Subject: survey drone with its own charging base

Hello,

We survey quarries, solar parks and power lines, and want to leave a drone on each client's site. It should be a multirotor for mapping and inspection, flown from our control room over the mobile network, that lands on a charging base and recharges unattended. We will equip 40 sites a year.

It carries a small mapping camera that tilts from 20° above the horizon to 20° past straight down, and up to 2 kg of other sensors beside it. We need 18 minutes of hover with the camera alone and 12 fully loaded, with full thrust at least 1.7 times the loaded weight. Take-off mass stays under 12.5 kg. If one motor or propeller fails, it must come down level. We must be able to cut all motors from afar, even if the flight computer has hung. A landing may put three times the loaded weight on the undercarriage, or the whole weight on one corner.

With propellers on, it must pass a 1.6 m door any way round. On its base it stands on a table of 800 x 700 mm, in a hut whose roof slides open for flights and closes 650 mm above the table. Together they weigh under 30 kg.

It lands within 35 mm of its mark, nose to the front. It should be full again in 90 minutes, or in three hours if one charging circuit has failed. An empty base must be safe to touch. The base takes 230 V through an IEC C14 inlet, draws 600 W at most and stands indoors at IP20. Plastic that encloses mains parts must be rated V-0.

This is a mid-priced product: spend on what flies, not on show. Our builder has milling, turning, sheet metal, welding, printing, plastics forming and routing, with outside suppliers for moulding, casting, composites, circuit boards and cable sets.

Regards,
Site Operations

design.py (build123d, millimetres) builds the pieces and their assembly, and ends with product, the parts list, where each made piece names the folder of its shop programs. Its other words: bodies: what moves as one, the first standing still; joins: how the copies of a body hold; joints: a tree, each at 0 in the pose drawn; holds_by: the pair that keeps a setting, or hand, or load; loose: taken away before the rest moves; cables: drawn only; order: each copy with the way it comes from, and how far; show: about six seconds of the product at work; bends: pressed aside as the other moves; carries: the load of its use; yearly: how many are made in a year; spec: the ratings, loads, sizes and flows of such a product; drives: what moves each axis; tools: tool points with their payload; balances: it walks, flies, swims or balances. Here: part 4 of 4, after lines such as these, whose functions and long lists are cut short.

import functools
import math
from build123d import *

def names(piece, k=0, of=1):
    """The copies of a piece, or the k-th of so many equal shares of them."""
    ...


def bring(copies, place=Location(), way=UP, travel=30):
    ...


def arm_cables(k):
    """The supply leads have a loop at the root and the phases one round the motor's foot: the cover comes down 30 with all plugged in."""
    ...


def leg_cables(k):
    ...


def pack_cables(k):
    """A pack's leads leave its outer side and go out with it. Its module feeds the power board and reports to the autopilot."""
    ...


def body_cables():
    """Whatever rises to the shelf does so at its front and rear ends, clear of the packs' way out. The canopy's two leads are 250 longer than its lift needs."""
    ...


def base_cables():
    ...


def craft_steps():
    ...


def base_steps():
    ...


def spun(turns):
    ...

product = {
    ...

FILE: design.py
    # Rails of the craft:
    #   22.2 V, 90 A peak a pack: pack, XT90, its power module (switch and shunt), 10 AWG and XT90 to the power board.
    #   The power button switches both modules on and off. The switch outputs of radio and modem, on the same line, trip both from afar,
    #   without computer or autopilot: any of the three leaves the power board and all six drives dead. The modules run from their packs.
    #   Each module gives the autopilot its pack's voltage and current, and the cell voltages and temperature from the pack's data lead.
    #   22.2 V, 30 A peak a rotor: power board, XT60, 14 AWG through the tube, XT30, 40 A controller, MR30, three phases to the motor.
    #   5.2 V 5 A and 12 V 3 A: regulator 1 to computer and modem; regulator 2 to autopilot and to gimbal and camera.
    #   The autopilot feeds and reads the satellite puck, radio, lamp and arming button, and commands each controller by its own lead.
    #   The computer feeds and reads the landing sensor, and takes the camera's pictures.
    #   25.2 V, 10 A a skid: shoes (rear plus, front minus), 16 AWG up the strut, fuse, ideal diode and switch on the charge board, power board, packs.
    #   The autopilot holds that switch on with a 3.3 V output; it lets go when the packs are full or warm and before it arms, so the shoes lift without current.
    # Rails of the base, whose two channels share no conductor behind the mains, so that each one's current returns by its own shoe and meter:
    #   230 V 3 A: fused inlet, red switch (both poles), both supplies. The inlet's earth has a nut of its own, and every earth wire its own lug.
    #   36 V 8 A a side: isolated supply to its charger and its relay board, which makes 12 V for the relay; the left one feeds the fan.
    #   25.2 V 10 A a side: charger (set by its knob), current sensor, relay, rear plate; back from the front plate through the meter's shunt.
    "cables": [*[cable for k in range(6) for cable in arm_cables(k)], *leg_cables(0), *leg_cables(1), *pack_cables(0), *pack_cables(1), *body_cables(), *base_cables()],
    "order": [*craft_steps(), *base_steps(), bring("@craft", travel=50)],
    "show": [
        {"move": spun(2), "seconds": 1, "steady": True},
        {"move": {**spun(6), "flight": 250}, "seconds": 1.5, "steady": True},
        {"move": {**spun(9), "camera tilt": 105}, "seconds": 1.2, "steady": True},
        {"move": {**spun(13), "flight": 0, "camera tilt": 0}, "seconds": 1.5, "steady": True},
        {"move": {**spun(14), "current 1": 120, "current 2": 120}, "seconds": 1},
    ],
    "carries": [{"on": names("Payload rail"), "newtons": 20}],
    # With its open meters, switch and vents the base stands under a roof
    "spec": {"grams": 22000, "volts": 230, "watts": 600, "ip": 20},  # the mass is an estimate, for craft and base together
}
